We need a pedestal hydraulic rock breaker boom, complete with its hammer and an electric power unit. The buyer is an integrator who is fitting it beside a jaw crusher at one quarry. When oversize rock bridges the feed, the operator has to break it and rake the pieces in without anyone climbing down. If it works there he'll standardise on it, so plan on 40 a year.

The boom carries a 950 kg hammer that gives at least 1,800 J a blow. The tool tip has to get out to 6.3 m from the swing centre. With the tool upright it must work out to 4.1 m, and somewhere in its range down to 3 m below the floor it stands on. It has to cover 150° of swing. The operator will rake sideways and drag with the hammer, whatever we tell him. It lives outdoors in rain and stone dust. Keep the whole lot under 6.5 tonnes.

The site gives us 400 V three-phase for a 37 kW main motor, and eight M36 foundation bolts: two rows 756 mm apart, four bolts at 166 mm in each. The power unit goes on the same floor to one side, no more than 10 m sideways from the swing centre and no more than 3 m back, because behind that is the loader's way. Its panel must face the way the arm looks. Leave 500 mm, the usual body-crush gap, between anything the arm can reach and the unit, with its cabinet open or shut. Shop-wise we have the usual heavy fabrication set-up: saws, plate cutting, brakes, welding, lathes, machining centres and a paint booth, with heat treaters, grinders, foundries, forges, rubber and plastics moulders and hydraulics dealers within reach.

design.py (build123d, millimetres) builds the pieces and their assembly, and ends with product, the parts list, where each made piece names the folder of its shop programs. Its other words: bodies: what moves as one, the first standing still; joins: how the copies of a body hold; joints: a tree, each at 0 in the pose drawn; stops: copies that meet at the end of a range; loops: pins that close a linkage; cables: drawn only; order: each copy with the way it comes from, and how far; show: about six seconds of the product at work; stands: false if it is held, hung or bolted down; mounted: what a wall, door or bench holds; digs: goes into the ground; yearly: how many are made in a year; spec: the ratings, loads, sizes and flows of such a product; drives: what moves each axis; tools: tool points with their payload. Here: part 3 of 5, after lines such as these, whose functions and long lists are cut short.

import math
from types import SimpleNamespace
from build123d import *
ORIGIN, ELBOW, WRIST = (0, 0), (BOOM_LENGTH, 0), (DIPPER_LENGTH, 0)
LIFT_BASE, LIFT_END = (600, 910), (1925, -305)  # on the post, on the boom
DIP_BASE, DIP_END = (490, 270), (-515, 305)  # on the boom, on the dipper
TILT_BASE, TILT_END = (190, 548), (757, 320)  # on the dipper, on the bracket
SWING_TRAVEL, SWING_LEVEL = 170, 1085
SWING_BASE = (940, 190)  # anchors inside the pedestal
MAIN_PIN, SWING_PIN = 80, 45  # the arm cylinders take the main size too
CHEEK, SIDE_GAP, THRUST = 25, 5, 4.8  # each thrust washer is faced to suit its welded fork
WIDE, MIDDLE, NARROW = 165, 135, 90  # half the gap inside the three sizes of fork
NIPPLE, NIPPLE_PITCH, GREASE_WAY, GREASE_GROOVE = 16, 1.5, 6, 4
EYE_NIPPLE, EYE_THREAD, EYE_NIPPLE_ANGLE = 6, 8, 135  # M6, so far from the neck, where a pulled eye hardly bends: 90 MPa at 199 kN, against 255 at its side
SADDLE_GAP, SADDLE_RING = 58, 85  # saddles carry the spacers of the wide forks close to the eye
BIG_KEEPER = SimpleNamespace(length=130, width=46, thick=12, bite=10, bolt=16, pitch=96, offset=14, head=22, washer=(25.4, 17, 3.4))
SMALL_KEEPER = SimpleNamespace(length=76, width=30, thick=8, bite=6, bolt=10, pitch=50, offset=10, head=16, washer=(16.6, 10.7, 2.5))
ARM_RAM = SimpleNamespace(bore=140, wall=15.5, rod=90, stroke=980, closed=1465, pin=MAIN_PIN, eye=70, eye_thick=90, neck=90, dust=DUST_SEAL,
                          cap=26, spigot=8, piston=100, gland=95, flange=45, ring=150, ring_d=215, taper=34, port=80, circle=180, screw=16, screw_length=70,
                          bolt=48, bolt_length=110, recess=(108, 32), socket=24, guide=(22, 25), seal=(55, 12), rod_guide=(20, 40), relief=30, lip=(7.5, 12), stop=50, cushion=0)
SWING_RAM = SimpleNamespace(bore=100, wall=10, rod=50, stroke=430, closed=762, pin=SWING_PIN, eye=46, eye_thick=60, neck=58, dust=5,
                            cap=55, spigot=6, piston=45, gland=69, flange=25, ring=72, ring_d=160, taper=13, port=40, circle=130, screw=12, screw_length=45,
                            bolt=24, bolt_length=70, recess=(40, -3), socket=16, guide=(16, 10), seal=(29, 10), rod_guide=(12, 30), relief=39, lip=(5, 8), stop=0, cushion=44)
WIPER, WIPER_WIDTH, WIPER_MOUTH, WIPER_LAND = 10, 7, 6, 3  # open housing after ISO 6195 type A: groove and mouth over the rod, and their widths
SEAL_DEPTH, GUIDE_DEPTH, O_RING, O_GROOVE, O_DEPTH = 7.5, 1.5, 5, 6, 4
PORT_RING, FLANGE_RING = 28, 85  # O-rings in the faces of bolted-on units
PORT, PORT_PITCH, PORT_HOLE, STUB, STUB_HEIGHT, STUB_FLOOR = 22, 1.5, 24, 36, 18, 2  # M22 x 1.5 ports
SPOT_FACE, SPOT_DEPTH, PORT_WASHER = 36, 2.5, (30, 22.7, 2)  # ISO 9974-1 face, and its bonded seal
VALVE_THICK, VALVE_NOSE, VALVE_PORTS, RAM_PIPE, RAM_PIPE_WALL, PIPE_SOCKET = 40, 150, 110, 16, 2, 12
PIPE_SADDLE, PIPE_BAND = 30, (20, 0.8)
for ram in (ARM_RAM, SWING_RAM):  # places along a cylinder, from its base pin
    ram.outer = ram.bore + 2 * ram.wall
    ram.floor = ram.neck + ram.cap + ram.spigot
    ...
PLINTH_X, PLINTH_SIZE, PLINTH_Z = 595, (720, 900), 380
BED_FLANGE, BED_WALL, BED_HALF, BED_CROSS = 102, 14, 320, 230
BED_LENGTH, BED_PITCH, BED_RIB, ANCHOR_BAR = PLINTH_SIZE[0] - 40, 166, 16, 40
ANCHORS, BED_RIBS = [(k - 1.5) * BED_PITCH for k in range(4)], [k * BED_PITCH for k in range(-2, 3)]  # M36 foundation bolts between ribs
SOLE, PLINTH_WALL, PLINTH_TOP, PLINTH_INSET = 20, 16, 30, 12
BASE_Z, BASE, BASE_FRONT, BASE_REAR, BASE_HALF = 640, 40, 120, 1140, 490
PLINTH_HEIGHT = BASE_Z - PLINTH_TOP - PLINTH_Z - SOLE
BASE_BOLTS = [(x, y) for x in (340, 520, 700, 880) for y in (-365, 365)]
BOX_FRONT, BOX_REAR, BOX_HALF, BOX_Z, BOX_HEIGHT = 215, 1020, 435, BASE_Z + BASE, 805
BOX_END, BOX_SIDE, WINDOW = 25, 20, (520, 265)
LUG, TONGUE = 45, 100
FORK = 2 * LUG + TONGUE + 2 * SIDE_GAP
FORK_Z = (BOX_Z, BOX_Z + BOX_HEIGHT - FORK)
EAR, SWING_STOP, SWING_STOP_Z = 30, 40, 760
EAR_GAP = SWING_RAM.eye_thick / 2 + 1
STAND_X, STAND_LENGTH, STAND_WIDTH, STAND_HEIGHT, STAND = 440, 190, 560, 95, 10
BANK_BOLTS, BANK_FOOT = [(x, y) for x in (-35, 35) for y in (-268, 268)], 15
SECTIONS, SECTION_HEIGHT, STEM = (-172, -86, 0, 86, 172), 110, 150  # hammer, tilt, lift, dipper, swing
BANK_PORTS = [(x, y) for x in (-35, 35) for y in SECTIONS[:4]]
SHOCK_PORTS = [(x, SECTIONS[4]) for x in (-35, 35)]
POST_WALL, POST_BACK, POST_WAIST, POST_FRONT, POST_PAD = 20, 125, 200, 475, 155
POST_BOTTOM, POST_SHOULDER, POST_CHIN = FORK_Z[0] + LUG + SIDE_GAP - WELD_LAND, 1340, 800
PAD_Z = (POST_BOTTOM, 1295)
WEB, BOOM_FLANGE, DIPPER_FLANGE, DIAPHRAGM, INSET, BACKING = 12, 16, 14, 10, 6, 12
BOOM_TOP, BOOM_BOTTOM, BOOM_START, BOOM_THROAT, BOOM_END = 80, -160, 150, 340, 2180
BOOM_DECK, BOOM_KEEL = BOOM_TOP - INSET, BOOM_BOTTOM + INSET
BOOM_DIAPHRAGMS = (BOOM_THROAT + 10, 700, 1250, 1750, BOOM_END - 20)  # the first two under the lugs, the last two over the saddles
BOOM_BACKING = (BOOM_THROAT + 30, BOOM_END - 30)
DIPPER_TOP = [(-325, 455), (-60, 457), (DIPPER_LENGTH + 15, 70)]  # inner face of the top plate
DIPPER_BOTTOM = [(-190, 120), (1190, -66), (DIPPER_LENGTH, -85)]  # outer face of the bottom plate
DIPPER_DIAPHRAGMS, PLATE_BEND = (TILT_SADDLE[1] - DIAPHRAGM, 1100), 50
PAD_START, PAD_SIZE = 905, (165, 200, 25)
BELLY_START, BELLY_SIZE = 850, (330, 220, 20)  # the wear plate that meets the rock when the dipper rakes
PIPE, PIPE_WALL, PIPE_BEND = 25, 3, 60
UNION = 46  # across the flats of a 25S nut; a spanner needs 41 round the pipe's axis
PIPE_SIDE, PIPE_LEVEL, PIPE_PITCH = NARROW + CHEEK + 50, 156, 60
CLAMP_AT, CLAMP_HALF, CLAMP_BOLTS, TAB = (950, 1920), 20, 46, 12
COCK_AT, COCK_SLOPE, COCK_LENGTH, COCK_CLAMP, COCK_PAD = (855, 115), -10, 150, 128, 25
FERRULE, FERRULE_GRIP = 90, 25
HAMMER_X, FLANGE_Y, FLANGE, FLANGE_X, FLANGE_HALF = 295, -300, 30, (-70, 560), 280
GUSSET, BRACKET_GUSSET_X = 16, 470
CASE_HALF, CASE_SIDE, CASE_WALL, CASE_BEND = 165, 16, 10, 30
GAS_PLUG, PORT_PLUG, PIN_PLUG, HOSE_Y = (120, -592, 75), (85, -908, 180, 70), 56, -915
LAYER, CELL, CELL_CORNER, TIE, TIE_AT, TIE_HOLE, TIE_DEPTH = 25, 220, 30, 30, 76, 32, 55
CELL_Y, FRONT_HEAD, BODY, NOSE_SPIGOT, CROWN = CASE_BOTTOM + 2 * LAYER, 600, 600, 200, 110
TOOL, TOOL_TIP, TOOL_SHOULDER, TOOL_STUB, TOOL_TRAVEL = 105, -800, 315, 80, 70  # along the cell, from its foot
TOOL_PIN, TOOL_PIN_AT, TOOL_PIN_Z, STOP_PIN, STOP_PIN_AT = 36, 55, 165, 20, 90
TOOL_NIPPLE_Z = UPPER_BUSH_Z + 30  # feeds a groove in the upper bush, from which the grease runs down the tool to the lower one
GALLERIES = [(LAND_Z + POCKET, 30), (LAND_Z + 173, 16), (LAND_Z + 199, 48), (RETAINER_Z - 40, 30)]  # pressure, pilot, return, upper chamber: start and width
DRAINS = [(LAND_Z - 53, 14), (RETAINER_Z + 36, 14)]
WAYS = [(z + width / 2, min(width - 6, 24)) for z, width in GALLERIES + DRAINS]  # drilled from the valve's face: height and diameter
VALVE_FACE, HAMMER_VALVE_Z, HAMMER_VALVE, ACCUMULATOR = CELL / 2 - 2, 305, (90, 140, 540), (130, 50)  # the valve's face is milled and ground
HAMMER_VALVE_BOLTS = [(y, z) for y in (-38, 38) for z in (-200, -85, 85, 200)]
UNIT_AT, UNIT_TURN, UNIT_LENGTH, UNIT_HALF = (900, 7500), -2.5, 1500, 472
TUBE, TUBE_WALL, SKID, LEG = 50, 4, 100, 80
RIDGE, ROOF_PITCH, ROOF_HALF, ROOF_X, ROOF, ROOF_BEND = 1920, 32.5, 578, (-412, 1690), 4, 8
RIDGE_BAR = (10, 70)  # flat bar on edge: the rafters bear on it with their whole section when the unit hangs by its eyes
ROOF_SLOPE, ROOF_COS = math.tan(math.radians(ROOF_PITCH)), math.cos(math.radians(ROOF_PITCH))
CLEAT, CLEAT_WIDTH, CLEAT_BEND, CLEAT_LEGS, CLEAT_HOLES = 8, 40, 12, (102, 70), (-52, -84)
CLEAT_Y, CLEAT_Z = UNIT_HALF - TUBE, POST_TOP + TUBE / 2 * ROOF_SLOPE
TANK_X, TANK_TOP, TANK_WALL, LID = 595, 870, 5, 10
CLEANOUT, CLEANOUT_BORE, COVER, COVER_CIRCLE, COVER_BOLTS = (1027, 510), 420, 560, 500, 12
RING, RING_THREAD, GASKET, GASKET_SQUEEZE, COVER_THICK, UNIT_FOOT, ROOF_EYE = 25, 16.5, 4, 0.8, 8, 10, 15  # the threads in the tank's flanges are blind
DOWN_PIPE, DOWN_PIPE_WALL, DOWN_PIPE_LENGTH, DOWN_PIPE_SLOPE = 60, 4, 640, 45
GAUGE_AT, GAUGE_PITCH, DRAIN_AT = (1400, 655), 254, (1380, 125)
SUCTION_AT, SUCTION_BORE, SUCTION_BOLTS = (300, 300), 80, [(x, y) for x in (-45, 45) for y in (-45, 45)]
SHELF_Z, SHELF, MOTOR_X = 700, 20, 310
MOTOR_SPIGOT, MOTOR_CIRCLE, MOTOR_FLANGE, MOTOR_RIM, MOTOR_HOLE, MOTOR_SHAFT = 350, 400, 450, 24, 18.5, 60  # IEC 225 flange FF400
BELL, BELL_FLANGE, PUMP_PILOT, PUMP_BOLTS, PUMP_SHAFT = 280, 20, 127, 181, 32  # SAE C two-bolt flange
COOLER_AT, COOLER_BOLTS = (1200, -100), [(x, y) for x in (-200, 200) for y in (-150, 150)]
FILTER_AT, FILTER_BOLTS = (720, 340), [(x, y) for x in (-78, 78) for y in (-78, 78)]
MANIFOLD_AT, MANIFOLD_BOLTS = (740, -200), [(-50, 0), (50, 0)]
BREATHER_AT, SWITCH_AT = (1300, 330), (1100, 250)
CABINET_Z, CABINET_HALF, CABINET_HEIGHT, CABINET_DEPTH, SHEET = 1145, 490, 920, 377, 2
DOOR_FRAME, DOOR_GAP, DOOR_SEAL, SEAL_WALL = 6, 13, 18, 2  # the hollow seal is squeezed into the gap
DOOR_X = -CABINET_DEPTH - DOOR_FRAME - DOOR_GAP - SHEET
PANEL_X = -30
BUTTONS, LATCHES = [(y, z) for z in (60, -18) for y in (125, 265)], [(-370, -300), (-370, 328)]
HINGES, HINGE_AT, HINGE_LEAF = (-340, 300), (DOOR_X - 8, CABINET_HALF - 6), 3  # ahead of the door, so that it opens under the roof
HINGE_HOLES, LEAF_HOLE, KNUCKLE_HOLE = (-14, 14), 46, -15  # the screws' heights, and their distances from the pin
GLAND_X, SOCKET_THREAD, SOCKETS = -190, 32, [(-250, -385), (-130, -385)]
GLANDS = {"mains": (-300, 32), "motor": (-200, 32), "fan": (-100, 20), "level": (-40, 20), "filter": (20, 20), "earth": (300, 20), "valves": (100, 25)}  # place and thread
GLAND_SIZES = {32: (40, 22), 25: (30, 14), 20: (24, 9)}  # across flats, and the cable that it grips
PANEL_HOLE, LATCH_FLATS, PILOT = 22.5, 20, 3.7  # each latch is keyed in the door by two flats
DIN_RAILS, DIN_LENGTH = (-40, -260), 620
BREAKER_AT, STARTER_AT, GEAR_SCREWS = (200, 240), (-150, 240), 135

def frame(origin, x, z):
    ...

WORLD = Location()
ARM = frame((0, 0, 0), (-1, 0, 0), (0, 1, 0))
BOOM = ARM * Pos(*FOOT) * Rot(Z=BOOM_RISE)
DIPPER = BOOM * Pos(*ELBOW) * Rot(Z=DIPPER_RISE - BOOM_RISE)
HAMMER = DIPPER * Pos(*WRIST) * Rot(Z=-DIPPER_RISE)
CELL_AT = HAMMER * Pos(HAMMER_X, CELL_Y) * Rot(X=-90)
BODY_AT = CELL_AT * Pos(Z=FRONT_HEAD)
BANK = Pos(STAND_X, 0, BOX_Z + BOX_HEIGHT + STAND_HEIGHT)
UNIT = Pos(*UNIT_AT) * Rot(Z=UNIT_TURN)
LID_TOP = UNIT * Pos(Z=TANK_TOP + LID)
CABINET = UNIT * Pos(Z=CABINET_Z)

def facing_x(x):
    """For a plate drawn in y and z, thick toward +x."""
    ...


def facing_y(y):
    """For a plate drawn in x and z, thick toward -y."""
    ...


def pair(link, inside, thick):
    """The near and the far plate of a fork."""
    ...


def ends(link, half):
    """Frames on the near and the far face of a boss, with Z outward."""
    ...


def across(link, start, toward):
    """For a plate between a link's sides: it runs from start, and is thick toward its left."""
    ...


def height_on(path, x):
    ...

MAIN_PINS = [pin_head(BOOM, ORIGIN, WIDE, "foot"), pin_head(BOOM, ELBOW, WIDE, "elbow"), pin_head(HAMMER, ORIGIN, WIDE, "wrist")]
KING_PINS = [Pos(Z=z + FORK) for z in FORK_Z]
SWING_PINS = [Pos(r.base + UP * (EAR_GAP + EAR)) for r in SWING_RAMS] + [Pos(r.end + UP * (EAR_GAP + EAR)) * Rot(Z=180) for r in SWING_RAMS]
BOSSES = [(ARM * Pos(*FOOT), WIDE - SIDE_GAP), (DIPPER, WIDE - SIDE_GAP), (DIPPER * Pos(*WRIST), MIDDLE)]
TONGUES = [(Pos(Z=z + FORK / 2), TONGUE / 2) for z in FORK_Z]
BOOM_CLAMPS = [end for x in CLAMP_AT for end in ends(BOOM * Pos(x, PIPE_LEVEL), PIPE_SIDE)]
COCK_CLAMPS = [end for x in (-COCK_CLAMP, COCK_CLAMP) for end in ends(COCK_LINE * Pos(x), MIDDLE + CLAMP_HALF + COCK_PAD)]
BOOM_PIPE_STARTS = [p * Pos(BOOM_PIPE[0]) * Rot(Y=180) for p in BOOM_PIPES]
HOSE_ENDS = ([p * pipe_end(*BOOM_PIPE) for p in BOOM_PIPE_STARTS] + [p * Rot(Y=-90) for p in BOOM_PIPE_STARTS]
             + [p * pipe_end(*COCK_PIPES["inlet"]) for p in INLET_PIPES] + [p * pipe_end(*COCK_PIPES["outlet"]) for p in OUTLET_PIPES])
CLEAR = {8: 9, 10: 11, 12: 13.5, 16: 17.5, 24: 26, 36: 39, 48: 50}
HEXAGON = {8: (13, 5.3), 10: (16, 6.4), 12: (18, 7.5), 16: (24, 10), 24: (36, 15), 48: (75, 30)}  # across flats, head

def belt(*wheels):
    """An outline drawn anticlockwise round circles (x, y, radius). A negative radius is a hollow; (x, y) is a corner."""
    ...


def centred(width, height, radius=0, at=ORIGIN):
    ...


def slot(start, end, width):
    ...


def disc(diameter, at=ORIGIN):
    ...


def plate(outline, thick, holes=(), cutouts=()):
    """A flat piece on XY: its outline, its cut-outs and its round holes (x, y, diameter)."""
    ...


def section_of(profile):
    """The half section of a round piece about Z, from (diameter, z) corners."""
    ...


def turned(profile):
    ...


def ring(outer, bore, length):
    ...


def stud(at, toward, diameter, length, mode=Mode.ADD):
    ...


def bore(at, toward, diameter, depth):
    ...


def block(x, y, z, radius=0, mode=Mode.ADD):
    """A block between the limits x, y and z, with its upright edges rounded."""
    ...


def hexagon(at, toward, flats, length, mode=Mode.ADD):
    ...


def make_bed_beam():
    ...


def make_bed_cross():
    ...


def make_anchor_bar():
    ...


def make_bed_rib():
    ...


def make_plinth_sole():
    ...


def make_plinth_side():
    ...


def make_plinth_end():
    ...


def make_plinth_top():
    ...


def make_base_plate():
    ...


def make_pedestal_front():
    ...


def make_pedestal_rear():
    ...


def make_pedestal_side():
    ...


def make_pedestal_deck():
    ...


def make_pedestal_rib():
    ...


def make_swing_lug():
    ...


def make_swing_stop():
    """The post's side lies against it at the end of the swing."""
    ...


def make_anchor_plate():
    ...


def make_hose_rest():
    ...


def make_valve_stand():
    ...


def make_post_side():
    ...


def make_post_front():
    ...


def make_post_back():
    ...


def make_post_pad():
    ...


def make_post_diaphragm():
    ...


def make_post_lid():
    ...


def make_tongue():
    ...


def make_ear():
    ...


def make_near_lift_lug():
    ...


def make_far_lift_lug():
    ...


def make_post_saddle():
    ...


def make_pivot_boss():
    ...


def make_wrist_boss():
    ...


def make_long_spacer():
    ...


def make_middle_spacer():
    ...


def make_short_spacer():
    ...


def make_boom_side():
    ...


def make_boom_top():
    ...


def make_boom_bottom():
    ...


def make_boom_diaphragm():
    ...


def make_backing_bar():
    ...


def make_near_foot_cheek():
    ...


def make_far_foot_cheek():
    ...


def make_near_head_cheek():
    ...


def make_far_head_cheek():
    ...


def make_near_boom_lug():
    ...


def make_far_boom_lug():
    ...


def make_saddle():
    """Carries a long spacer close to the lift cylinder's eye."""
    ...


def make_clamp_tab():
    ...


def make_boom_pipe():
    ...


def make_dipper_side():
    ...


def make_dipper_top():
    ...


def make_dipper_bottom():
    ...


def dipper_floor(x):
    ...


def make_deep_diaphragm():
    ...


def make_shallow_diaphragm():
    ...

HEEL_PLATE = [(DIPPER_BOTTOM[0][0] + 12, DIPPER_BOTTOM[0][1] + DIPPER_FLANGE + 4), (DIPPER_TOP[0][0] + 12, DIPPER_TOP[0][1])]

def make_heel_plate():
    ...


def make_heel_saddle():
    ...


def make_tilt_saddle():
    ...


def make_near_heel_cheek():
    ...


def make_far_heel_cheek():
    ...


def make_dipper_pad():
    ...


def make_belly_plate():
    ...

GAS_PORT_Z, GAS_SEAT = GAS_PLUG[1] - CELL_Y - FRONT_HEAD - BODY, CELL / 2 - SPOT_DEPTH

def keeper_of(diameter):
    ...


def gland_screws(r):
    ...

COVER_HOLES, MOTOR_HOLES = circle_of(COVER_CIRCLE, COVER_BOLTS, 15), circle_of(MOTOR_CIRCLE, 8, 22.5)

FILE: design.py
# ================================================================ bought parts, to their catalogue sizes
X, Y, Z = Vector(1, 0, 0), Vector(0, 1, 0), Vector(0, 0, 1)
O = (0, 0, 0)
OIL_WAY = 10


def hex_bolt(d, length):
    with BuildPart() as part:
        hexagon(O, Z, *HEXAGON[d])
        stud(O, -Z, d, length)
    return part.part


def cap_screw(d, length):
    with BuildPart() as part:
        stud(O, Z, 1.5 * d, d)
        hexagon((0, 0, d), -Z, {10: 8, 12: 10, 16: 14, 24: 19}[d], 0.55 * d, Mode.SUBTRACT)
        stud(O, -Z, d, length)
    return part.part


def nut(d, flats, height):
    with BuildPart() as part:
        hexagon(O, Z, flats, height)
        bore(O, Z, d, height)
    return part.part


def make_tapping_screw():
    return turned([(0, -13), (4.8, -13), (4.8, 0), (9.5, 0), (9.5, 2.4), (7, 3.7), (0, 3.7)])


def make_grease_nipple():
    with BuildPart() as part:
        revolve(section_of([(0, -9), (NIPPLE, -9), (NIPPLE, 0), (10, 4), (10, 9), (16, 9), (16, 12), (0, 12)]), Axis.Z)
        hexagon(O, Z, 19, 5)
    return part.part


def make_eye_nipple():
    with BuildPart() as part:
        revolve(section_of([(0, -5.5), (EYE_NIPPLE, -5.5), (EYE_NIPPLE, 3), (4.5, 5), (6.5, 8), (4.5, 10.5), (0, 10.5)]), Axis.Z)
        hexagon(O, Z, 7, 3)
    return part.part


def o_ring(inside):
    with BuildPart() as part:
        Torus((inside + O_RING) / 2, O_RING / 2)
    return part.part


def face_groove(at, into, inside):
    """For an O-ring in a flat face."""
    place, low, high = Plane(origin=at, z_dir=into), inside + 2 * (O_RING - O_GROOVE), inside + 2 * O_RING
    revolve(place * section_of([(low, 0), (high, 0), (high, O_DEPTH), (low, O_DEPTH)]), Axis(place.origin, place.z_dir), mode=Mode.SUBTRACT)


def lip_seal(seat, running, width):
    """It lies on the diameter seat, and its free lip stands 15 % of its section into the face that it runs on."""
    heel, lip = running + 0.06 * (seat - running), running - 0.15 * (seat - running)
    return turned([(seat, 0), (heel, 0), (lip, 0.3 * width), (lip, 0.7 * width), (heel, width), (seat, width)])


def wiper(rod):
    """Its heel sits in the groove, and its lip stands out through the mouth, half a millimetre into the rod."""
    tip = WIPER_WIDTH + WIPER_LAND + 1
    return turned([(rod + WIPER, 0), (rod + 1, 0), (rod + 1, WIPER_WIDTH), (rod - 1, tip - 1), (rod - 1, tip), (rod + 1, tip), (rod + WIPER_MOUTH - 1, WIPER_WIDTH), (rod + WIPER, WIPER_WIDTH)])


def make_port_block():
    """With or without holding valves, on its banjo screw at the base port: Y away from the barrel, Z along it."""
    with BuildPart() as part:
        block((-20, 20), (0, VALVE_THICK), (-20, 50))
        block((-30, 30), (0, VALVE_THICK), (50, VALVE_NOSE))
        stud(O, -Y, PORT, 14)
        for s in (-1, 1):
            hexagon((s * 30, VALVE_THICK / 2, VALVE_PORTS), X * s, 24, 10)
            stud((s * 40, VALVE_THICK / 2, VALVE_PORTS), X * s, 26, 25)
        bore((0, VALVE_THICK / 2, VALVE_NOSE), -Z, RAM_PIPE, PIPE_SOCKET)
        for x, z, toward, length in ((65, VALVE_PORTS, -X, 70), (0, VALVE_NOSE, -Z, 45), (-65, VALVE_PORTS, X, 57), (-13, VALVE_PORTS + 3, -Z, VALVE_PORTS + 7), (-16, 0, X, 16)):
            bore((x, VALVE_THICK / 2, z), toward, OIL_WAY, length)
        bore((0, -14, 0), Y, 14, VALVE_THICK)
    return part.part


def banjo(r):
    """At the head port: Y away from the ring, the pipe toward -Z."""
    height = r.pipe_height - r.banjo_height
    with BuildPart() as part:
        stud(O, -Y, PORT, 16)
        stud(O, Y, 34, height + 15)
        hexagon((0, height + 15, 0), Y, 27, 8)
        stud((0, height, 0), -Z, 26, 40)
        bore((0, height, -40), Z, RAM_PIPE, PIPE_SOCKET)
        bore((0, height, -40), Z, OIL_WAY, 40)
        bore((0, -16, 0), Y, 14, height + 24)
    return part.part


def make_pipe_saddle():
    """Stands on an arm cylinder's barrel, and carries the middle of its pipe."""
    height = ARM_RAM.pipe_height
    return plate(slot(ORIGIN, (0, height), PIPE_SADDLE), PIPE_BAND[0], [(0, height, RAM_PIPE + 0.1)], [disc(ARM_RAM.outer)])


def make_pipe_band():
    """Drawn tight round barrel and saddle."""
    width, thick = PIPE_BAND
    outer, inner = (belt((0, 0, ARM_RAM.outer / 2 + more), (0, ARM_RAM.pipe_height, PIPE_SADDLE / 2 + more)) for more in (thick, 0))
    return plate(outer, width, cutouts=[inner])


def make_hose_end():
    """Its nut and cutting ring grip a pipe that ends at z = 0."""
    with BuildPart() as part:
        hexagon((0, 0, -FERRULE_GRIP), Z, UNION, FERRULE_GRIP + 5)
        stud(O, Z, 38, FERRULE)
        bore(O, -Z, PIPE, FERRULE_GRIP)
        bore(O, Z, PIPE - 2 * PIPE_WALL, FERRULE)
    return part.part


def make_hose_stem():
    with BuildPart() as part:
        revolve(section_of([(14, -14), (PORT, -14), (PORT, 0), (26, 0), (26, 80), (38, 80), (38, STEM), (14, STEM)]), Axis.Z)
        for z, height in ((0, 14), (36, 26)):
            hexagon((0, 0, z), Z, 34, height)
        bore(O, Z, 14, STEM)
    return part.part


def clamp_half(pipes, bolts, length):
    """The split is at z = 0."""
    with BuildPart() as part:
        block((-16, 16), (-length / 2, length / 2), (0.3, CLAMP_HALF), 3)
        for y in pipes:
            bore((-16, y, 0), X, PIPE, 32)
        for y in bolts:
            bore((0, y, 0), Z, CLEAR[8], CLAMP_HALF)
    return part.part


def make_cock():
    with BuildPart() as part:
        Box(84, 62, 52)
        for s in (-1, 1):
            hexagon(O, X * s, UNION, COCK_LENGTH / 2)
        hexagon(O, -Y, 17, 58)
        for s in (-1, 1):
            bore((s * COCK_LENGTH / 2, 0, 0), X * -s, PIPE, FERRULE_GRIP)
        bore((-COCK_LENGTH / 2, 0, 0), X, PIPE - 2 * PIPE_WALL, COCK_LENGTH)
    return part.part


BANK_SUPPLY = [(250, -285, 85), (250, -235, 35)]  # pressure and tank, facing back
BANK_SWING = [(110, y, z) for y in (228, 262) for z in (45, 85)]  # behind the shock valves
BANK_PLUG = (165, SECTIONS[2], 95)


def make_valve_bank():
    with BuildPart() as part:
        block((-60, 60), (-STAND_WIDTH / 2, STAND_WIDTH / 2), (0, BANK_FOOT))
        block((-60, 60), (-230, 230), (0, SECTION_HEIGHT - 6))
        block((-70, 70), (-255, SECTIONS[0] - 44), (0, SECTION_HEIGHT + 10), 6)
        block((60, 210), (-312, SECTIONS[0] - 36), (6, SECTION_HEIGHT + 6), 10)  # inlet with relief and unloading valve
        block((-70, 70), (SECTIONS[-1] + 44, 255), (0, SECTION_HEIGHT), 6)
        block((55, 80), (212, 278), (20, SECTION_HEIGHT))
        for y in SECTIONS:
            block((-70, 70), (y - 41, y + 41), (0, SECTION_HEIGHT), 4)
            block((70, 165), (y - 30, y + 30), (15, SECTION_HEIGHT - 5), 5)  # 24 V module
        for x, y, z in BANK_SUPPLY:
            stud((x, y, z), -X, 42, 40)
        for x, y, z in BANK_SWING:
            stud((x, y, z), -X, 24, 30)
        for x, y in BANK_PORTS + SHOCK_PORTS:
            bore((x, y, SECTION_HEIGHT), -Z, PORT, 18)
        for y in SECTIONS:
            bore((-70, y, 45), X, PORT, 18)
        for x, y in BANK_BOLTS:
            bore((x, y, 0), Z, CLEAR[10], BANK_FOOT)
    return part.part


def make_spool_cap():
    """Spring cap with the hexagon for the hand override."""
    with BuildPart() as part:
        stud(O, -Z, PORT, 14)
        stud(O, Z, 48, 55)
        hexagon((0, 0, 55), Z, 22, 16)
    return part.part


def make_shock_valve():
    with BuildPart() as part:
        revolve(section_of([(0, -14), (PORT, -14), (PORT, 0), (32, 0), (32, 95), (16, 95), (16, 125), (0, 125)]), Axis.Z)
        hexagon(O, Z, 34, 30)
        hexagon((0, 0, 95), Z, 24, 10)
    return part.part


def make_tool():
    d = TOOL - 0.6
    with BuildPart() as part:
        with BuildSketch(Plane.XZ):
            with BuildLine():
                shank = Polyline((7, TOOL_TIP), (0, TOOL_TIP), (0, TOOL_SHOULDER + TOOL_STUB), (40, TOOL_SHOULDER + TOOL_STUB), (40, TOOL_SHOULDER), (d / 2, TOOL_SHOULDER), (d / 2, TOOL_TIP + 210))
                TangentArc(shank @ 1, shank @ 0, tangent=(0, -1))
            make_face()
        revolve(axis=Axis.Z)
        for s in (-1, 1):
            flat = slot((s * TOOL_PIN_AT, TOOL_PIN_Z - 0.2), (s * TOOL_PIN_AT, TOOL_PIN_Z - TOOL_TRAVEL - 3), TOOL_PIN)
            extrude(Plane.YZ * flat, amount=TOOL, both=True, mode=Mode.SUBTRACT)
    return part.part


HAMMER_PORTS = [(-HAMMER_VALVE[0] - 45, y, HOSE_Y - CELL_Y - FRONT_HEAD - HAMMER_VALVE_Z) for y in (-38, 38)]


def make_hammer_valve():
    """Reversing valve on the back of the hammer body."""
    depth, width, height = HAMMER_VALVE
    with BuildPart() as part:
        block((-depth, 0), (-width / 2, width / 2), (-height / 2, height / 2), 8)
        for port in HAMMER_PORTS:
            stud(port, X, 40, 45)
        stud((-depth, 0, 0), -X, *ACCUMULATOR)
        for z, size in WAYS:
            bore((0, 0, z - HAMMER_VALVE_Z), -X, size, 40)
            face_groove((0, 0, z - HAMMER_VALVE_Z), -X, PORT_RING)
        for (x, y, z), turn in zip(HAMMER_PORTS, (-65, -25)):  # pressure to the lower chamber, and the return
            bore((x, y, z), X, 22, turn + 12 - x)
            bore((turn, y, z), Y * -math.copysign(1, y), 19, abs(y) + 11)
        drained = [z + size / 2 - HAMMER_VALVE_Z for z, size in (DRAINS[0], GALLERIES[2], DRAINS[1])]
        bore((-25, 21, drained[0] - 4), Z, 8, drained[-1] - drained[0] + 8)
        for z in drained:
            bore((-25, 0, z), Y, 6, 21)
        lower = GALLERIES[0][0] + GALLERIES[0][1] / 2 - HAMMER_VALVE_Z
        bore((-65, 0, lower), Z, 17, HAMMER_PORTS[0][2] - lower)
        bore((0, 0, lower), -X, 20, 78)
        for y, z in HAMMER_VALVE_BOLTS:
            bore((0, y, z), -X, CLEAR[16], depth)
    return part.part


def make_charging_valve():
    """Banjo mounted, X out of the back head; its capped stem points at the far gas plug."""
    reach = HAMMER_X - GAS_SEAT - PORT_WASHER[2] - GAS_PLUG[0]
    with BuildPart() as part:
        stud(O, -X, PORT, 16)
        stud(O, X, 32, reach + 16)
        hexagon((reach + 16, 0, 0), X, 27, 8)
        stud((reach, 0, 0), -Y, 22, 100)
        hexagon((reach, -100, 0), -Y, 27, 25)
    return part.part


def screw_plug(flats, height):
    with BuildPart() as part:
        stud(O, -Z, PORT, 16)
        stud(O, Z, PORT_WASHER[0], 3)
        hexagon(O, Z, flats, height)
    return part.part


MOTOR_BOX, MOTOR_NOSE, JOURNAL = (0, -300, 330), 140, 200
MOTOR_KEY, PUMP_KEY = (18, 4), (10, 3)  # DIN 6885: width, and height over the shaft


def key(shaft, size, z, play=0, mode=Mode.ADD):
    block((0, shaft / 2 + size[1] + play), (-size[0] / 2 - play / 4, size[0] / 2 + play / 4), z, mode=mode)


def make_motor():
    """Flange face at z = 0, shaft down."""
    with BuildPart() as part:
        revolve(section_of([(0, JOURNAL), (MOTOR_SHAFT + 0.1, JOURNAL), (MOTOR_SHAFT + 0.1, -5), (MOTOR_SPIGOT, -5), (MOTOR_SPIGOT, 0), (MOTOR_FLANGE, 0), (MOTOR_FLANGE, MOTOR_RIM), (340, MOTOR_RIM), (340, 70), (390, 85),
                            (390, 590), (450, 590), (450, 750), (380, 810), (0, 810)]), Axis.Z)
        with BuildSketch(Plane.XY.offset(90)):
            with PolarLocations(205, 32):
                Rectangle(36, 7)
        extrude(amount=500)
        block((-100, 100), (MOTOR_BOX[1] - 30, -180), (MOTOR_BOX[2], MOTOR_BOX[2] + 200), 15)
        for x, y in MOTOR_HOLES:
            bore((x, y, 0), Z, MOTOR_HOLE, MOTOR_RIM)
        with Locations(Pos(Z=842) * Rot(Y=90)):  # lifting eye
            Torus(36, 9)
    return part.part


def keyed_shaft(diameter, size, z, key_z):
    """The turning part of the motor or the pump."""
    with BuildPart() as part:
        stud((0, 0, z[0]), Z, diameter, z[1] - z[0])
        key(diameter, size, key_z)
    return part.part


def make_bell_housing():
    with BuildPart() as part:
        revolve(section_of([(300, -6), (MOTOR_SPIGOT + 0.05, -6), (MOTOR_SPIGOT + 0.05, 0), (MOTOR_FLANGE, 0), (MOTOR_FLANGE, -BELL_FLANGE), (320, -BELL_FLANGE),
                            (230, 30 - BELL), (230, -BELL), (PUMP_PILOT, -BELL), (PUMP_PILOT, 30 - BELL), (210, 30 - BELL)]), Axis.Z)
        for x, y in MOTOR_HOLES:
            bore((x, y, 0), -Z, CLEAR[16], BELL_FLANGE)
        for s in (-1, 1):
            bore((s * PUMP_BOLTS / 2, 0, -BELL), Z, 16, 30)
    return part.part


def make_coupling():
    """From the motor shaft's end at z = 0."""
    large, small = MOTOR_SHAFT - 0.03, PUMP_SHAFT - 0.02
    with BuildPart() as part:
        revolve(section_of([(large, 70), (120, 70), (120, -45), (100, -45), (100, -105), (small, -105), (small, -48), (0, -48), (0, 0), (large, 0)]), Axis.Z)
        key(MOTOR_SHAFT, MOTOR_KEY, (0, 70), 0.2, Mode.SUBTRACT)
        key(PUMP_SHAFT, PUMP_KEY, (-105, -48), 0.2, Mode.SUBTRACT)
    return part.part


PUMP_PORTS = [(0, 125, -170), (0, -115, -110)]  # suction, pressure


def make_pump():
    with BuildPart() as part:
        extrude(belt((-PUMP_BOLTS / 2, 0, 22), (0, 0, 80), (PUMP_BOLTS / 2, 0, 22), (0, 0, 80)), amount=-20)
        stud(O, Z, PUMP_PILOT - 0.05, 12)
        stud(O, -Z, 130, 60)
        block((-70, 70), (-80, 80), (-150, -50), 25)
        block((-72, 72), (-88, 88), (-250, -150), 30)
        stud(PUMP_PORTS[0], -Y, 66, 50)
        stud(PUMP_PORTS[1], Y, 44, 50)
        bore((0, 0, -JOURNAL), Z, PUMP_SHAFT + 0.1, JOURNAL + 12)
        for s in (-1, 1):
            bore((s * PUMP_BOLTS / 2, 0, 0), -Z, CLEAR[16], 20)
    return part.part


COOLER_PORTS = [(290, 70, 90), (-290, 70, 520)]  # in, out
FAN_BOX = (0, -290, 235)


def make_cooler():
    with BuildPart() as part:
        block((-250, 250), (10, 125), (UNIT_FOOT, 590), 6)
        block((-240, 240), (-125, 10), (30, 570), 10)
        for x in (-200, 200):
            block((x - 25, x + 25), (-175, 175), (0, UNIT_FOOT))
        bore((0, -125, 300), Y, 440, 60)
        with BuildSketch(Plane.XZ.offset(125)):  # fan guard
            with Locations((0, 300)):
                for radius in (215, 180, 145, 110):
                    Circle(radius + 4)
                    Circle(radius - 4, mode=Mode.SUBTRACT)
                Rectangle(470, 14, rotation=45)
                Rectangle(470, 14, rotation=-45)
        extrude(amount=8)
        stud((0, -65, 300), -Y, 140, 270)
        block((-35, 35), (FAN_BOX[1] - 35, FAN_BOX[1] + 35), (FAN_BOX[2] - 30, 260))
        for port in COOLER_PORTS:
            stud(port, X * -math.copysign(1, port[0]), 44, 45)
        for x, y in COOLER_BOLTS:
            bore((x, y, 0), Z, CLEAR[10], UNIT_FOOT)
    return part.part


FILTER_PORT = (0, -125, 70)


def make_return_filter():
    with BuildPart() as part:
        block((-98, 98), (-98, 98), (0, UNIT_FOOT), 15)
        revolve(section_of([(0, UNIT_FOOT), (150, UNIT_FOOT), (150, 430), (176, 430), (176, 500), (120, 515), (0, 515)]), Axis.Z)
        stud(FILTER_PORT, Y, 46, 70)
        stud((0, 0, 70), Y, 40, 105)  # bypass switch
        bore(O, Z, 50, 60)
        face_groove(O, Z, FLANGE_RING)
        for x, y in FILTER_BOLTS:
            bore((x, y, 0), Z, CLEAR[10], UNIT_FOOT)
    return part.part


MANIFOLD_PORTS = [(-110, -40, 55), (110, -40, 55)]  # from the pump, to the boom

def make_manifold():
    with BuildPart() as part:
        block((-70, 70), (-85, 85), (0, 100), 4)
        stud((0, 45, 100), Z, 70, 170)  # pressure filter
        hexagon((15, -55, 100), Z, 32, 60)  # relief valve
        stud((-25, -55, 100), Z, 14, 110)
        stud((-25, -40, 235), -Y, 70, 32)  # gauge
        for port in MANIFOLD_PORTS:
            stud(port, X * -math.copysign(1, port[0]), 42, 40)
        bore(O, Z, 25, 50)
        face_groove(O, Z, PORT_RING)
        for x, y in MANIFOLD_BOLTS:
            bore((x, y, 0), Z, CLEAR[10], 100)
    return part.part


def make_suction_cock():
    """Z out of the tank; the strainer stands inside."""
    with BuildPart() as part:
        block((-62, 62), (-62, 62), (0, UNIT_FOOT), 12)
        stud(O, -Z, SUCTION_BORE - 4, 190)
        stud(O, Z, 76, 70)
        stud(O, Z, 62, 100)
        block((-8, 8), (30, 120), (35, 45))
        face_groove(O, Z, FLANGE_RING)
        for x, y in SUCTION_BOLTS:
            bore((x, y, 0), Z, CLEAR[10], UNIT_FOOT)
    return part.part


def make_breather():
    return turned([(0, -14), (PORT, -14), (PORT, 0), (44, 0), (44, 45), (80, 45), (80, 90), (60, 100), (0, 100)])


def make_level_switch():
    return turned([(0, -330), (12, -330), (12, -300), (19, -300), (19, -260), (12, -260), (12, -14), (PORT, -14), (PORT, 0), (46, 0), (46, 60), (0, 60)])


def make_level_gauge():
    with BuildPart() as part:
        extrude(slot((0, -GAUGE_PITCH / 2), (0, GAUGE_PITCH / 2), 38), amount=20)
        for s in (-1, 1):
            stud((0, s * GAUGE_PITCH / 2, 0), -Z, 12, 18)
            hexagon((0, s * GAUGE_PITCH / 2, 20), Z, 17, 6)
    return part.part


def panel_device(*head):
    """For a 22 mm hole, with its legend plate below."""
    with BuildPart() as part:
        revolve(section_of([(0, -50), (20, -50), (20, -16), (22, -16), (22, 0), (34, 0), *head]), Axis.Z)
        block((-15, 15), (-34, 0), (0, 2), 2)
    return part.part


def make_panel_lamp():
    return panel_device((34, 8), (28, 18), (0, 20))


def make_push_button():
    return panel_device((34, 12), (26, 12), (26, 16), (0, 16))


def make_stop_button():
    return panel_device((34, 12), (20, 12), (20, 20), (42, 20), (42, 28), (30, 34), (0, 35))


CAM_Z, CAM = DOOR_X + CABINET_DEPTH, 8  # the cam's face lies behind the door frame


def make_latch_housing():
    with BuildPart() as part:
        stud(O, -Z, 22, -CAM_Z - 0.2)
        block((-LATCH_FLATS / 2, LATCH_FLATS / 2), (-22, 22), (CAM_Z, 0), mode=Mode.INTERSECT)
        block((-15, 15), (-75, 25), (0, 8), 10)
        bore((0, 0, 8), -Z, 12.1, 8 - CAM_Z)
    return part.part


def make_latch_handle():
    with BuildPart() as part:
        block((-8, 8), (-65, 10), (8.1, 14), 5)
        stud((0, -45, 14), Z, 13, 3)  # lock
        stud((0, 0, 10), -Z, 12, 10 - CAM_Z)
        block((-4, 4), (-4, 4), (CAM_Z - CAM, CAM_Z))
    return part.part


def make_latch_cam():
    """Its ramps draw the door onto the seal."""
    with BuildPart() as part:
        section = belt((-20, CAM_Z - CAM), (20, CAM_Z - CAM), (20, CAM_Z - CAM + 1), (6, CAM_Z), (-6, CAM_Z), (-20, CAM_Z - CAM + 1))
        extrude(Plane.YZ.offset(-10) * section, amount=65, dir=X)
        block((-4, 4), (-4, 4), (CAM_Z - CAM, CAM_Z), mode=Mode.SUBTRACT)
    return part.part


def make_hinge_leaf():
    """The hinge's fixed half, about its pin."""
    side = CABINET_HALF - HINGE_AT[1]
    with BuildPart() as part:
        block((LEAF_HOLE - 16, LEAF_HOLE + 10), (side, side + HINGE_LEAF), (-25, 25))
        block((0, LEAF_HOLE - 10), (side + 0.5, side + HINGE_LEAF + 2), (-25, 0))
        block((0, 5), (0, side + 1), (-25, 0))
        stud(O, -Z, 14, 25)
        stud(O, Z, 8, 25)
        for z in HINGE_HOLES:
            bore((LEAF_HOLE, side, z), Y, 5.3, HINGE_LEAF)
    return part.part


def make_hinge_knuckle():
    face = DOOR_X - HINGE_AT[0]
    with BuildPart() as part:
        block((face - HINGE_LEAF, face), (KNUCKLE_HOLE - 8, -8), (-25, 25))
        block((0, face), (-9, 0), (0.1, 25))
        stud((0, 0, 0.1), Z, 14, 24.9)
        bore(O, Z, 8.1, 25)
        for z in HINGE_HOLES:
            bore((face, KNUCKLE_HOLE, z), -X, 5.3, HINGE_LEAF)
    return part.part


def make_door_seal():
    """Drawn nearly as it sits: free, it is as high as it is wide. Its thin walls fold at about 40 N a metre, 140 N on the door."""
    height = DOOR_GAP + 0.8

    def band(inset):
        outer, inner = (centred(2 * CABINET_HALF - 60 - 2 * k, CABINET_HEIGHT - 30 - 2 * k, 25 - k) for k in (inset, DOOR_SEAL - inset))
        return Pos(Z=inset) * Face(outer.outer_wire(), [inner.outer_wire()])

    with BuildPart() as part:
        extrude(band(0), amount=height, dir=Z)
        extrude(band(SEAL_WALL), amount=height - 2 * SEAL_WALL, dir=Z, mode=Mode.SUBTRACT)
        bore((0, (DOOR_SEAL + 30 - CABINET_HEIGHT) / 2, height / 2), Y, 4, DOOR_SEAL)  # vent
    return part.part


def make_earth_stud():
    with BuildPart() as part:
        stud(O, Z, 18, 3)
        stud(O, Z, 8, 20)
        hexagon((0, 0, 6), Z, 13, 8)
    return part.part


def cable_gland(size):
    flats, cable = GLAND_SIZES[size]
    with BuildPart() as part:
        stud(O, -Z, size, 14)
        hexagon(O, Z, flats, 10)
        stud(O, Z, flats - 2, size + 4)
        bore((0, 0, -14), Z, cable + 0.4, size + 18)
    return part.part


def make_control_socket():
    with BuildPart() as part:
        stud(O, -Z, SOCKET_THREAD, 14)
        block((-30, 30), (-40, 40), (0, 12), 5)
        block((-22, 22), (-32, 32), (12, 70), 8)
    return part.part


def make_din_rail():
    """Top hat 35 x 7.5, along X."""
    with BuildPart() as part:
        hat = belt((-13.5, 0), (13.5, 0), (13.5, 6.5), (17.5, 6.5), (17.5, 7.5), (12.5, 7.5), (12.5, 1), (-12.5, 1), (-12.5, 7.5), (-17.5, 7.5), (-17.5, 6.5), (-13.5, 6.5))
        extrude(Plane.YZ * hat, amount=DIN_LENGTH / 2, both=True)
        for s in (-1, 1):
            bore((s * (DIN_LENGTH / 2 - 15), 0, 0), Z, 5.3, 1)
    return part.part


def rail_unit(width, height, depth):
    """Switchgear whose foot clips over the rail's edges."""
    with BuildPart() as part:
        block((-width / 2, width / 2), (-height / 2, height / 2), (4, 0.7 * depth))
        block((-width / 2, width / 2), (-22, 22), (4, depth))
        block((-width / 2, width / 2), (-17.5, 17.5), (6.5, 7.5), mode=Mode.SUBTRACT)
        block((-width / 2, width / 2), (-17, 17), (4, 6.5), mode=Mode.SUBTRACT)
    return part.part


def panel_unit(width, depth):
    with BuildPart() as part:
        block((-width / 2, width / 2), (15 - GEAR_SCREWS, GEAR_SCREWS - 15), (0, depth), 5)
        block((-width / 2, width / 2), (-GEAR_SCREWS - 10, GEAR_SCREWS + 10), (0, 3))
        block((-20, 20), (-35, 35), (depth, depth + 15), 4)
        for s in (-1, 1):
            bore((0, s * GEAR_SCREWS, 0), Z, 5.3, 3)
    return part.part


# On the DIN rails: name, rail, place along it, width, height, depth, catalogue name, grams.
RAIL_UNITS = [("Main contactor", 0, -200, 85, 125, 130, "contactor 400 V 80 A, 24 V coil", 1600), ("Fan starter", 0, -100, 45, 90, 100, "motor starter with breaker 400 V 1.6 A, 24 V coil", 450),
              ("Phase relay", 0, -30, 23, 90, 95, "phase monitoring relay 400 V", 130), ("Stop relay", 0, 40, 45, 100, 115, "safety relay 24 V with manual reset", 300),
              ("Control breaker", 0, 100, 54, 85, 70, "circuit breaker 400 V 6 A, three poles", 350),
              ("Power supply", 0, 170, 63, 125, 120, "power supply 400 V to 24 V 10 A", 1000), ("Terminal strip", 1, 0, 400, 60, 50, "terminal strip with fuses and earth terminals", 900)]


# ================================================================ places
def copies(part, places):
    return [place * part for place in places]


def spread(link, points, z=0):
    return [link * Pos(x, y, z) for x, y in points]


def inward(link, at, inside):
    """On the inner faces of a fork's near and far cheek, with Z toward its middle."""
    return ends(link * Pos(*at), -inside)[::-1]


def braced(at, out, away):
    """For a gusset on the hammer that stands out from a wall and away from a flange."""
    return HAMMER * frame(at, out, Vector(out).cross(Vector(away))) * Pos(Z=-GUSSET / 2)


def plugged(at):
    return ends(HAMMER * Pos(*at), CASE_HALF)


def keeper_at(place, diameter):
    return place * Pos(diameter / 2 + keeper_of(diameter).offset)


def keeper_bolts(pins, z=0):
    return [keeper_at(p, d) * Pos(0, s * keeper_of(d).pitch / 2, keeper_of(d).thick + z) for p, d in pins for s in (-1, 1)]


def on_rod(rams, z):
    return [r.piston * Pos(Z=z) for r in rams]


def on_gland(rams, z):
    return [r.gland * Pos(Z=z) for r in rams]


def on_barrel(rams, z, y=0):
    return [r.barrel * Pos(0, y, z) for r in rams]


def on_eyes(rams, z=0):
    return [e * Pos(Z=z - r.size.eye_thick / 2) for r in rams for e in r.eyes]


def in_eyes(rams):
    """For the dust seals at both ends of each bush."""
    return [face for r in rams for e in r.eyes for face in ends(e, r.size.bush / 2)]


def on_flanges(rams):
    return [p for r in rams for p in spread(r.gland, gland_screws(r.size), r.size.gland + r.size.flange)]


def on_panel(x, points, z=0):
    """Seen from the cabinet's door, on a face at x."""
    return [CABINET * frame((x - z, y, height), (0, -1, 0), (-1, 0, 0)) for y, height in points]


def on_cabinet_side(points, z=0):
    return [CABINET * frame((x, CABINET_HALF + z, height), (-1, 0, 0), (0, 1, 0)) for x, height in points]


A, S = ARM_RAM, SWING_RAM
SIDES = (-1, 1)
FLIP = Rot(X=180)
SMALL_PINS = [(p, SWING_PIN) for p in SWING_PINS]
PLINTH = Pos(PLINTH_X, 0, PLINTH_Z)
FLANGE_AT = HAMMER * Pos(0, FLANGE_Y) * Rot(X=-90)
HEAD_AT = BODY_AT * Pos(Z=BODY)
NIPPLES = ([p * Pos(Z=BIG_KEEPER.head) for p in MAIN_PINS + KING_PINS] + [p * Pos(Z=SMALL_KEEPER.head) for p in SWING_PINS]
           + [CELL_AT * Pos(-CELL / 2, 0, TOOL_NIPPLE_Z) * Rot(Y=-90)])
HAMMER_VALVE_AT = BODY_AT * Pos(-VALVE_FACE, 0, HAMMER_VALVE_Z)
NEAR_WALL = UNIT * facing_y(-UNIT_HALF)
COVER_AT = NEAR_WALL * Pos(*CLEANOUT)
SUCTION = UNIT * frame((TANK_X, *SUCTION_AT), (0, 1, 0), (-1, 0, 0))
SHELF_AT = UNIT * Pos(MOTOR_X, 0, SHELF_Z)
MOTOR = SHELF_AT * Pos(Z=SHELF + BELL_FLANGE)
PUMP = MOTOR * Pos(Z=-BELL)
COOLER, FILTER, MANIFOLD = spread(LID_TOP, (COOLER_AT, FILTER_AT, MANIFOLD_AT))
GLAND_PLACES = {name: CABINET * Pos(GLAND_X, y, -CABINET_HEIGHT / 2) * FLIP for name, (y, _) in GLANDS.items()}
GLANDS_OF = {size: [GLAND_PLACES[name] for name, (_, d) in GLANDS.items() if d == size] for size in GLAND_SIZES}
BEHIND_SHEET = Pos(Z=-SHEET) * FLIP
HINGE_PLACES, LATCH_PLACES = [CABINET * Pos(*HINGE_AT, z) for z in HINGES], on_panel(DOOR_X, LATCHES)
EARTH_STUDS = [CABINET * frame((-SHEET, 425, -200), Y, -X), CABINET * frame((DOOR_X + SHEET, 380, 150), Y, X), UNIT * frame((0, UNIT_HALF - TUBE - LEG / 2, 480), Y, -X)]
LID_PORTS = spread(LID_TOP, (BREATHER_AT, SWITCH_AT))
DOWN_PIPES = [p * Rot(Z=180) * Rot(Y=90 - DOWN_PIPE_SLOPE) * Pos(Z=-DOWN_PIPE_LENGTH) for p in spread(UNIT, (FILTER_AT, MANIFOLD_AT), TANK_TOP)]
BED_TROUGHS = [Pos(PLINTH_X, s * (BED_HALF + (BED_FLANGE + BED_WALL) / 2), BED_WALL) for s in SIDES]
COVER_Z = RING + GASKET - GASKET_SQUEEZE
ROOF_SIN = ROOF_SLOPE * ROOF_COS
TRUSSES = (TUBE / 2, UNIT_LENGTH + TUBE / 2)
RIDGE_TOP = RIDGE - RIDGE_BAR[0] / 2 * ROOF_SLOPE
RAFTERS = [UNIT * frame((x, s * RIDGE_BAR[0] / 2, RIDGE_TOP - TUBE / 2 / ROOF_COS), (0, s * ROOF_SIN, ROOF_COS), (0, s * ROOF_COS, -ROOF_SIN)) for x in TRUSSES for s in SIDES]
CLEATS = [UNIT * frame((x, s * CLEAT_Y, CLEAT_Z), (0, s, 0), (s, 0, 0)) for x in TRUSSES for s in SIDES]
ROOF_BOLTS = [c * Pos(0, z) * Rot(Y=90) for c in CLEATS for z in CLEAT_HOLES]  # on the posts' inner faces, Z outward
RAIL_PLACES = {name: on_panel(PANEL_X, [(y, DIN_RAILS[rail])]) for name, rail, y, *_ in RAIL_UNITS}
RAIL_SIZES = {name: size[2:5] for name, *size in RAIL_UNITS}

if __name__ == "__main__":
    assembly = Compound(children=[
        *copies(make_bed_beam(), [frame((PLINTH_X, s * BED_HALF, PLINTH_Z / 2), Z, X * -s) for s in SIDES]),  # Bed beam
        *copies(make_bed_cross(), [frame((PLINTH_X + s * BED_CROSS, 0, PLINTH_Z / 2), Z, Y * s) for s in SIDES]),  # Bed cross
        *copies(make_anchor_bar(), BED_TROUGHS),  # Anchor bar
        *copies(make_bed_rib(), [p * frame((x - BED_RIB / 2, 0, ANCHOR_BAR), Z, X) for p in BED_TROUGHS for x in BED_RIBS]),  # Bed rib
        PLINTH * make_plinth_sole(),  # Plinth sole-1
        *copies(make_plinth_side(), pair(PLINTH * facing_y(0) * Pos(0, SOLE + PLINTH_HEIGHT / 2), PLINTH_SIZE[1] / 2 - PLINTH_INSET - PLINTH_WALL, PLINTH_WALL)),  # Plinth side
        *copies(make_plinth_end(), pair(PLINTH * facing_x(0) * Pos(0, SOLE + PLINTH_HEIGHT / 2), PLINTH_SIZE[0] / 2 - PLINTH_INSET - PLINTH_WALL, PLINTH_WALL)),  # Plinth end
        PLINTH * Pos(Z=SOLE + PLINTH_HEIGHT) * make_plinth_top(),  # Plinth top-1
        Pos(Z=BASE_Z) * make_base_plate(),  # Base plate-1
        facing_x(BOX_FRONT) * Pos(0, BOX_Z) * make_pedestal_front(),  # Pedestal front-1
        facing_x(BOX_REAR - BOX_END) * Pos(0, BOX_Z) * make_pedestal_rear(),  # Pedestal rear-1
        *copies(make_pedestal_side(), pair(facing_y(0) * Pos(0, BOX_Z), BOX_HALF - BOX_SIDE, BOX_SIDE)),  # Pedestal side
        Pos(BOX_FRONT + BOX_END, 0, BOX_Z + BOX_HEIGHT - BOX_END) * make_pedestal_deck(),  # Pedestal deck-1
        *copies(make_pedestal_rib(), [Pos(BOX_FRONT + BOX_END, 0, z) for z in (FORK_Z[0] + FORK - BOX_SIDE, FORK_Z[1])]),  # Pedestal rib
        *copies(make_swing_lug(), [Pos(Z=z + up) for z in FORK_Z for up in (0, FORK - LUG)]),  # Swing lug
        *copies(make_swing_stop(), [Pos(Z=SWING_STOP_Z), Pos(Z=SWING_STOP_Z + SWING_STOP) * FLIP]),  # Swing stop
        *copies(make_anchor_plate(), pair(Pos(SWING_BASE[0], 0, SWING_LEVEL), EAR_GAP, EAR)),  # Anchor plate
        BANK * Pos(Z=-STAND_HEIGHT) * facing_y(0) * make_valve_stand(),  # Valve stand-1
        facing_x(BOX_FRONT + INSET) * Pos(0, BOX_Z + BOX_HEIGHT) * make_hose_rest(),  # Hose rest-1
        *copies(hex_bolt(24, 70), spread(WORLD, BASE_BOLTS, BOX_Z + 4)),  # Base bolt
        *copies(ring(44, 25, 4), spread(WORLD, BASE_BOLTS, BOX_Z)),  # Base washer
        BANK * make_valve_bank(),  # Valve bank-1
        *copies(make_spool_cap(), [BANK * Pos(-70, y, 45) * Rot(Y=-90) for y in SECTIONS]),  # Spool cap
        *copies(make_hose_stem(), spread(BANK, BANK_PORTS, SECTION_HEIGHT)),  # Hose stem
        *copies(make_shock_valve(), spread(BANK, SHOCK_PORTS, SECTION_HEIGHT)),  # Shock valve
        *copies(hex_bolt(10, 25), spread(BANK, BANK_BOLTS, BANK_FOOT)),  # Bank bolt

        *copies(make_post_side(), pair(ARM, MIDDLE - POST_WALL, POST_WALL)),  # Post side
        across(ARM, (POST_FRONT - INSET, POST_CHIN), (POST_FRONT - INSET, POST_SHOULDER)) * make_post_front(),  # Post front-1
        across(ARM, (POST_WAIST + 5 + POST_WALL, PAD_Z[0] + POST_PAD + POST_WALL), (POST_WAIST + 5 + POST_WALL, PAD_Z[1])) * make_post_back(),  # Post back-1
        *copies(make_post_pad(), [across(ARM, (POST_BACK + POST_WALL, z), (POST_BACK + POST_WALL, z + 1)) for z in PAD_Z]),  # Post pad
        *copies(make_post_diaphragm(), [across(ARM, (POST_BACK, z), (POST_FRONT, z)) for z in (PAD_Z[0] + POST_PAD, PAD_Z[1] - POST_WALL)]),  # Post diaphragm
        *copies(make_post_lid(), [across(ARM, (292, POST_BOTTOM + 4), (440, 787)), across(ARM, (450, 1338), (300, 1425))]),  # Post lid
        *copies(make_tongue(), [link * Pos(Z=-half) * Rot(Z=180) for link, half in TONGUES]),  # Tongue
        *copies(make_ear(), [p for s in SIDES for p in pair(frame((0, 0, SWING_LEVEL), (-1, 0, 0), (0, 0, -s)), EAR_GAP, EAR)[::-s]]),  # Ear
        pair(ARM, MIDDLE, CHEEK)[0] * make_near_lift_lug(),  # Near lift lug-1
        pair(ARM, MIDDLE, CHEEK)[1] * make_far_lift_lug(),  # Far lift lug-1
        *copies(make_post_saddle(), pair(ARM, SADDLE_GAP, CHEEK)),  # Post saddle
        *copies(make_pivot_boss(), [link * Pos(Z=-half) for link, half in BOSSES[:2]]),  # Pivot boss
        BOSSES[2][0] * Pos(Z=-MIDDLE) * make_wrist_boss(),  # Wrist boss-1
        *copies(make_long_spacer(), inward(BOOM, LIFT_END, WIDE)),  # Long spacer
        *copies(make_middle_spacer(), inward(ARM, LIFT_BASE, MIDDLE) + inward(DIPPER, DIP_END, MIDDLE) + inward(DIPPER, TILT_BASE, MIDDLE)),  # Middle spacer
        *copies(make_short_spacer(), inward(BOOM, DIP_BASE, NARROW) + inward(HAMMER, TILT_END, NARROW)),  # Short spacer

        *copies(make_boom_side(), pair(BOOM, WIDE - WEB, WEB)),  # Boom side
        BOOM * Pos(BOOM_START, BOOM_DECK - BOOM_FLANGE) * Rot(X=-90) * make_boom_top(),  # Boom top-1
        BOOM * Pos(BOOM_THROAT, BOOM_KEEL) * Rot(X=-90) * make_boom_bottom(),  # Boom bottom-1
        *copies(make_boom_diaphragm(), [across(BOOM, (x + BOOM_FLANGE, BOOM_KEEL + BOOM_FLANGE), (x + BOOM_FLANGE, BOOM_TOP)) for x in BOOM_DIAPHRAGMS]),  # Boom diaphragm
        *copies(make_backing_bar(), [BOOM * Pos(BOOM_BACKING[0], y, s * (WIDE - WEB - BACKING / 2)) * Rot(Y=90)
                                     for y in (BOOM_KEEL + BOOM_FLANGE + BACKING / 2, BOOM_DECK - BOOM_FLANGE - BACKING / 2) for s in SIDES]),  # Backing bar
        pair(BOOM, WIDE, CHEEK)[0] * make_near_foot_cheek(),  # Near foot cheek-1
        pair(BOOM, WIDE, CHEEK)[1] * make_far_foot_cheek(),  # Far foot cheek-1
        pair(BOOM, WIDE, CHEEK)[0] * make_near_head_cheek(),  # Near head cheek-1
        pair(BOOM, WIDE, CHEEK)[1] * make_far_head_cheek(),  # Far head cheek-1
        pair(BOOM, NARROW, CHEEK)[0] * make_near_boom_lug(),  # Near boom lug-1
        pair(BOOM, NARROW, CHEEK)[1] * make_far_boom_lug(),  # Far boom lug-1
        *copies(make_saddle(), pair(BOOM, SADDLE_GAP, CHEEK)),  # Saddle
        *copies(make_clamp_tab(), [p for x in CLAMP_AT for p in pair(BOOM * Pos(x, PIPE_LEVEL), PIPE_SIDE - CLAMP_HALF - TAB, TAB)]),  # Clamp tab
        *copies(make_boom_pipe(), BOOM_PIPE_STARTS),  # Boom pipe
        *copies(clamp_half((-PIPE_PITCH / 2, PIPE_PITCH / 2), (0,), PIPE_PITCH + 48), [c * turn for c in BOOM_CLAMPS for turn in (FLIP, WORLD)]),  # Twin clamp half
        *copies(clamp_half((0,), (-CLAMP_BOLTS / 2, CLAMP_BOLTS / 2), 70), [c * turn for c in COCK_CLAMPS for turn in (FLIP, WORLD)]),  # Clamp half
        *copies(hex_bolt(8, 50), [c * Pos(Z=CLAMP_HALF) for c in BOOM_CLAMPS] + [c * Pos(0, s * CLAMP_BOLTS / 2, CLAMP_HALF) for c in COCK_CLAMPS for s in SIDES]),  # Clamp bolt
        *copies(make_hose_end(), HOSE_ENDS),  # Hose end

        *copies(make_dipper_side(), pair(DIPPER, MIDDLE - WEB, WEB)),  # Dipper side
        DIPPER * make_dipper_top(),  # Dipper top-1
        DIPPER * make_dipper_bottom(),  # Dipper bottom-1
        DIPPER * Pos(DIPPER_DIAPHRAGMS[0] + DIAPHRAGM, dipper_floor(DIPPER_DIAPHRAGMS[0])) * across(WORLD, ORIGIN, (0, 1)) * make_deep_diaphragm(),  # Deep diaphragm-1
        DIPPER * Pos(DIPPER_DIAPHRAGMS[1] + DIAPHRAGM, dipper_floor(DIPPER_DIAPHRAGMS[1])) * across(WORLD, ORIGIN, (0, 1)) * make_shallow_diaphragm(),  # Shallow diaphragm-1
        across(DIPPER, *HEEL_PLATE) * make_heel_plate(),  # Heel plate-1
        pair(DIPPER, MIDDLE, CHEEK)[0] * make_near_heel_cheek(),  # Near heel cheek-1
        pair(DIPPER, MIDDLE, CHEEK)[1] * make_far_heel_cheek(),  # Far heel cheek-1
        *copies(make_heel_saddle(), pair(DIPPER, SADDLE_GAP, CHEEK)),  # Heel saddle
        *copies(make_tilt_saddle(), pair(DIPPER, SADDLE_GAP, CHEEK)),  # Tilt saddle
        across(DIPPER, (PAD_START, height_on(DIPPER_TOP, PAD_START)), DIPPER_TOP[2]) * Pos(Z=DIPPER_FLANGE) * make_dipper_pad(),  # Dipper pad-1
        across(DIPPER, (BELLY_START, height_on(DIPPER_BOTTOM, BELLY_START)), DIPPER_BOTTOM[1]) * Pos(Z=-BELLY_SIZE[2]) * make_belly_plate(),  # Belly plate-1
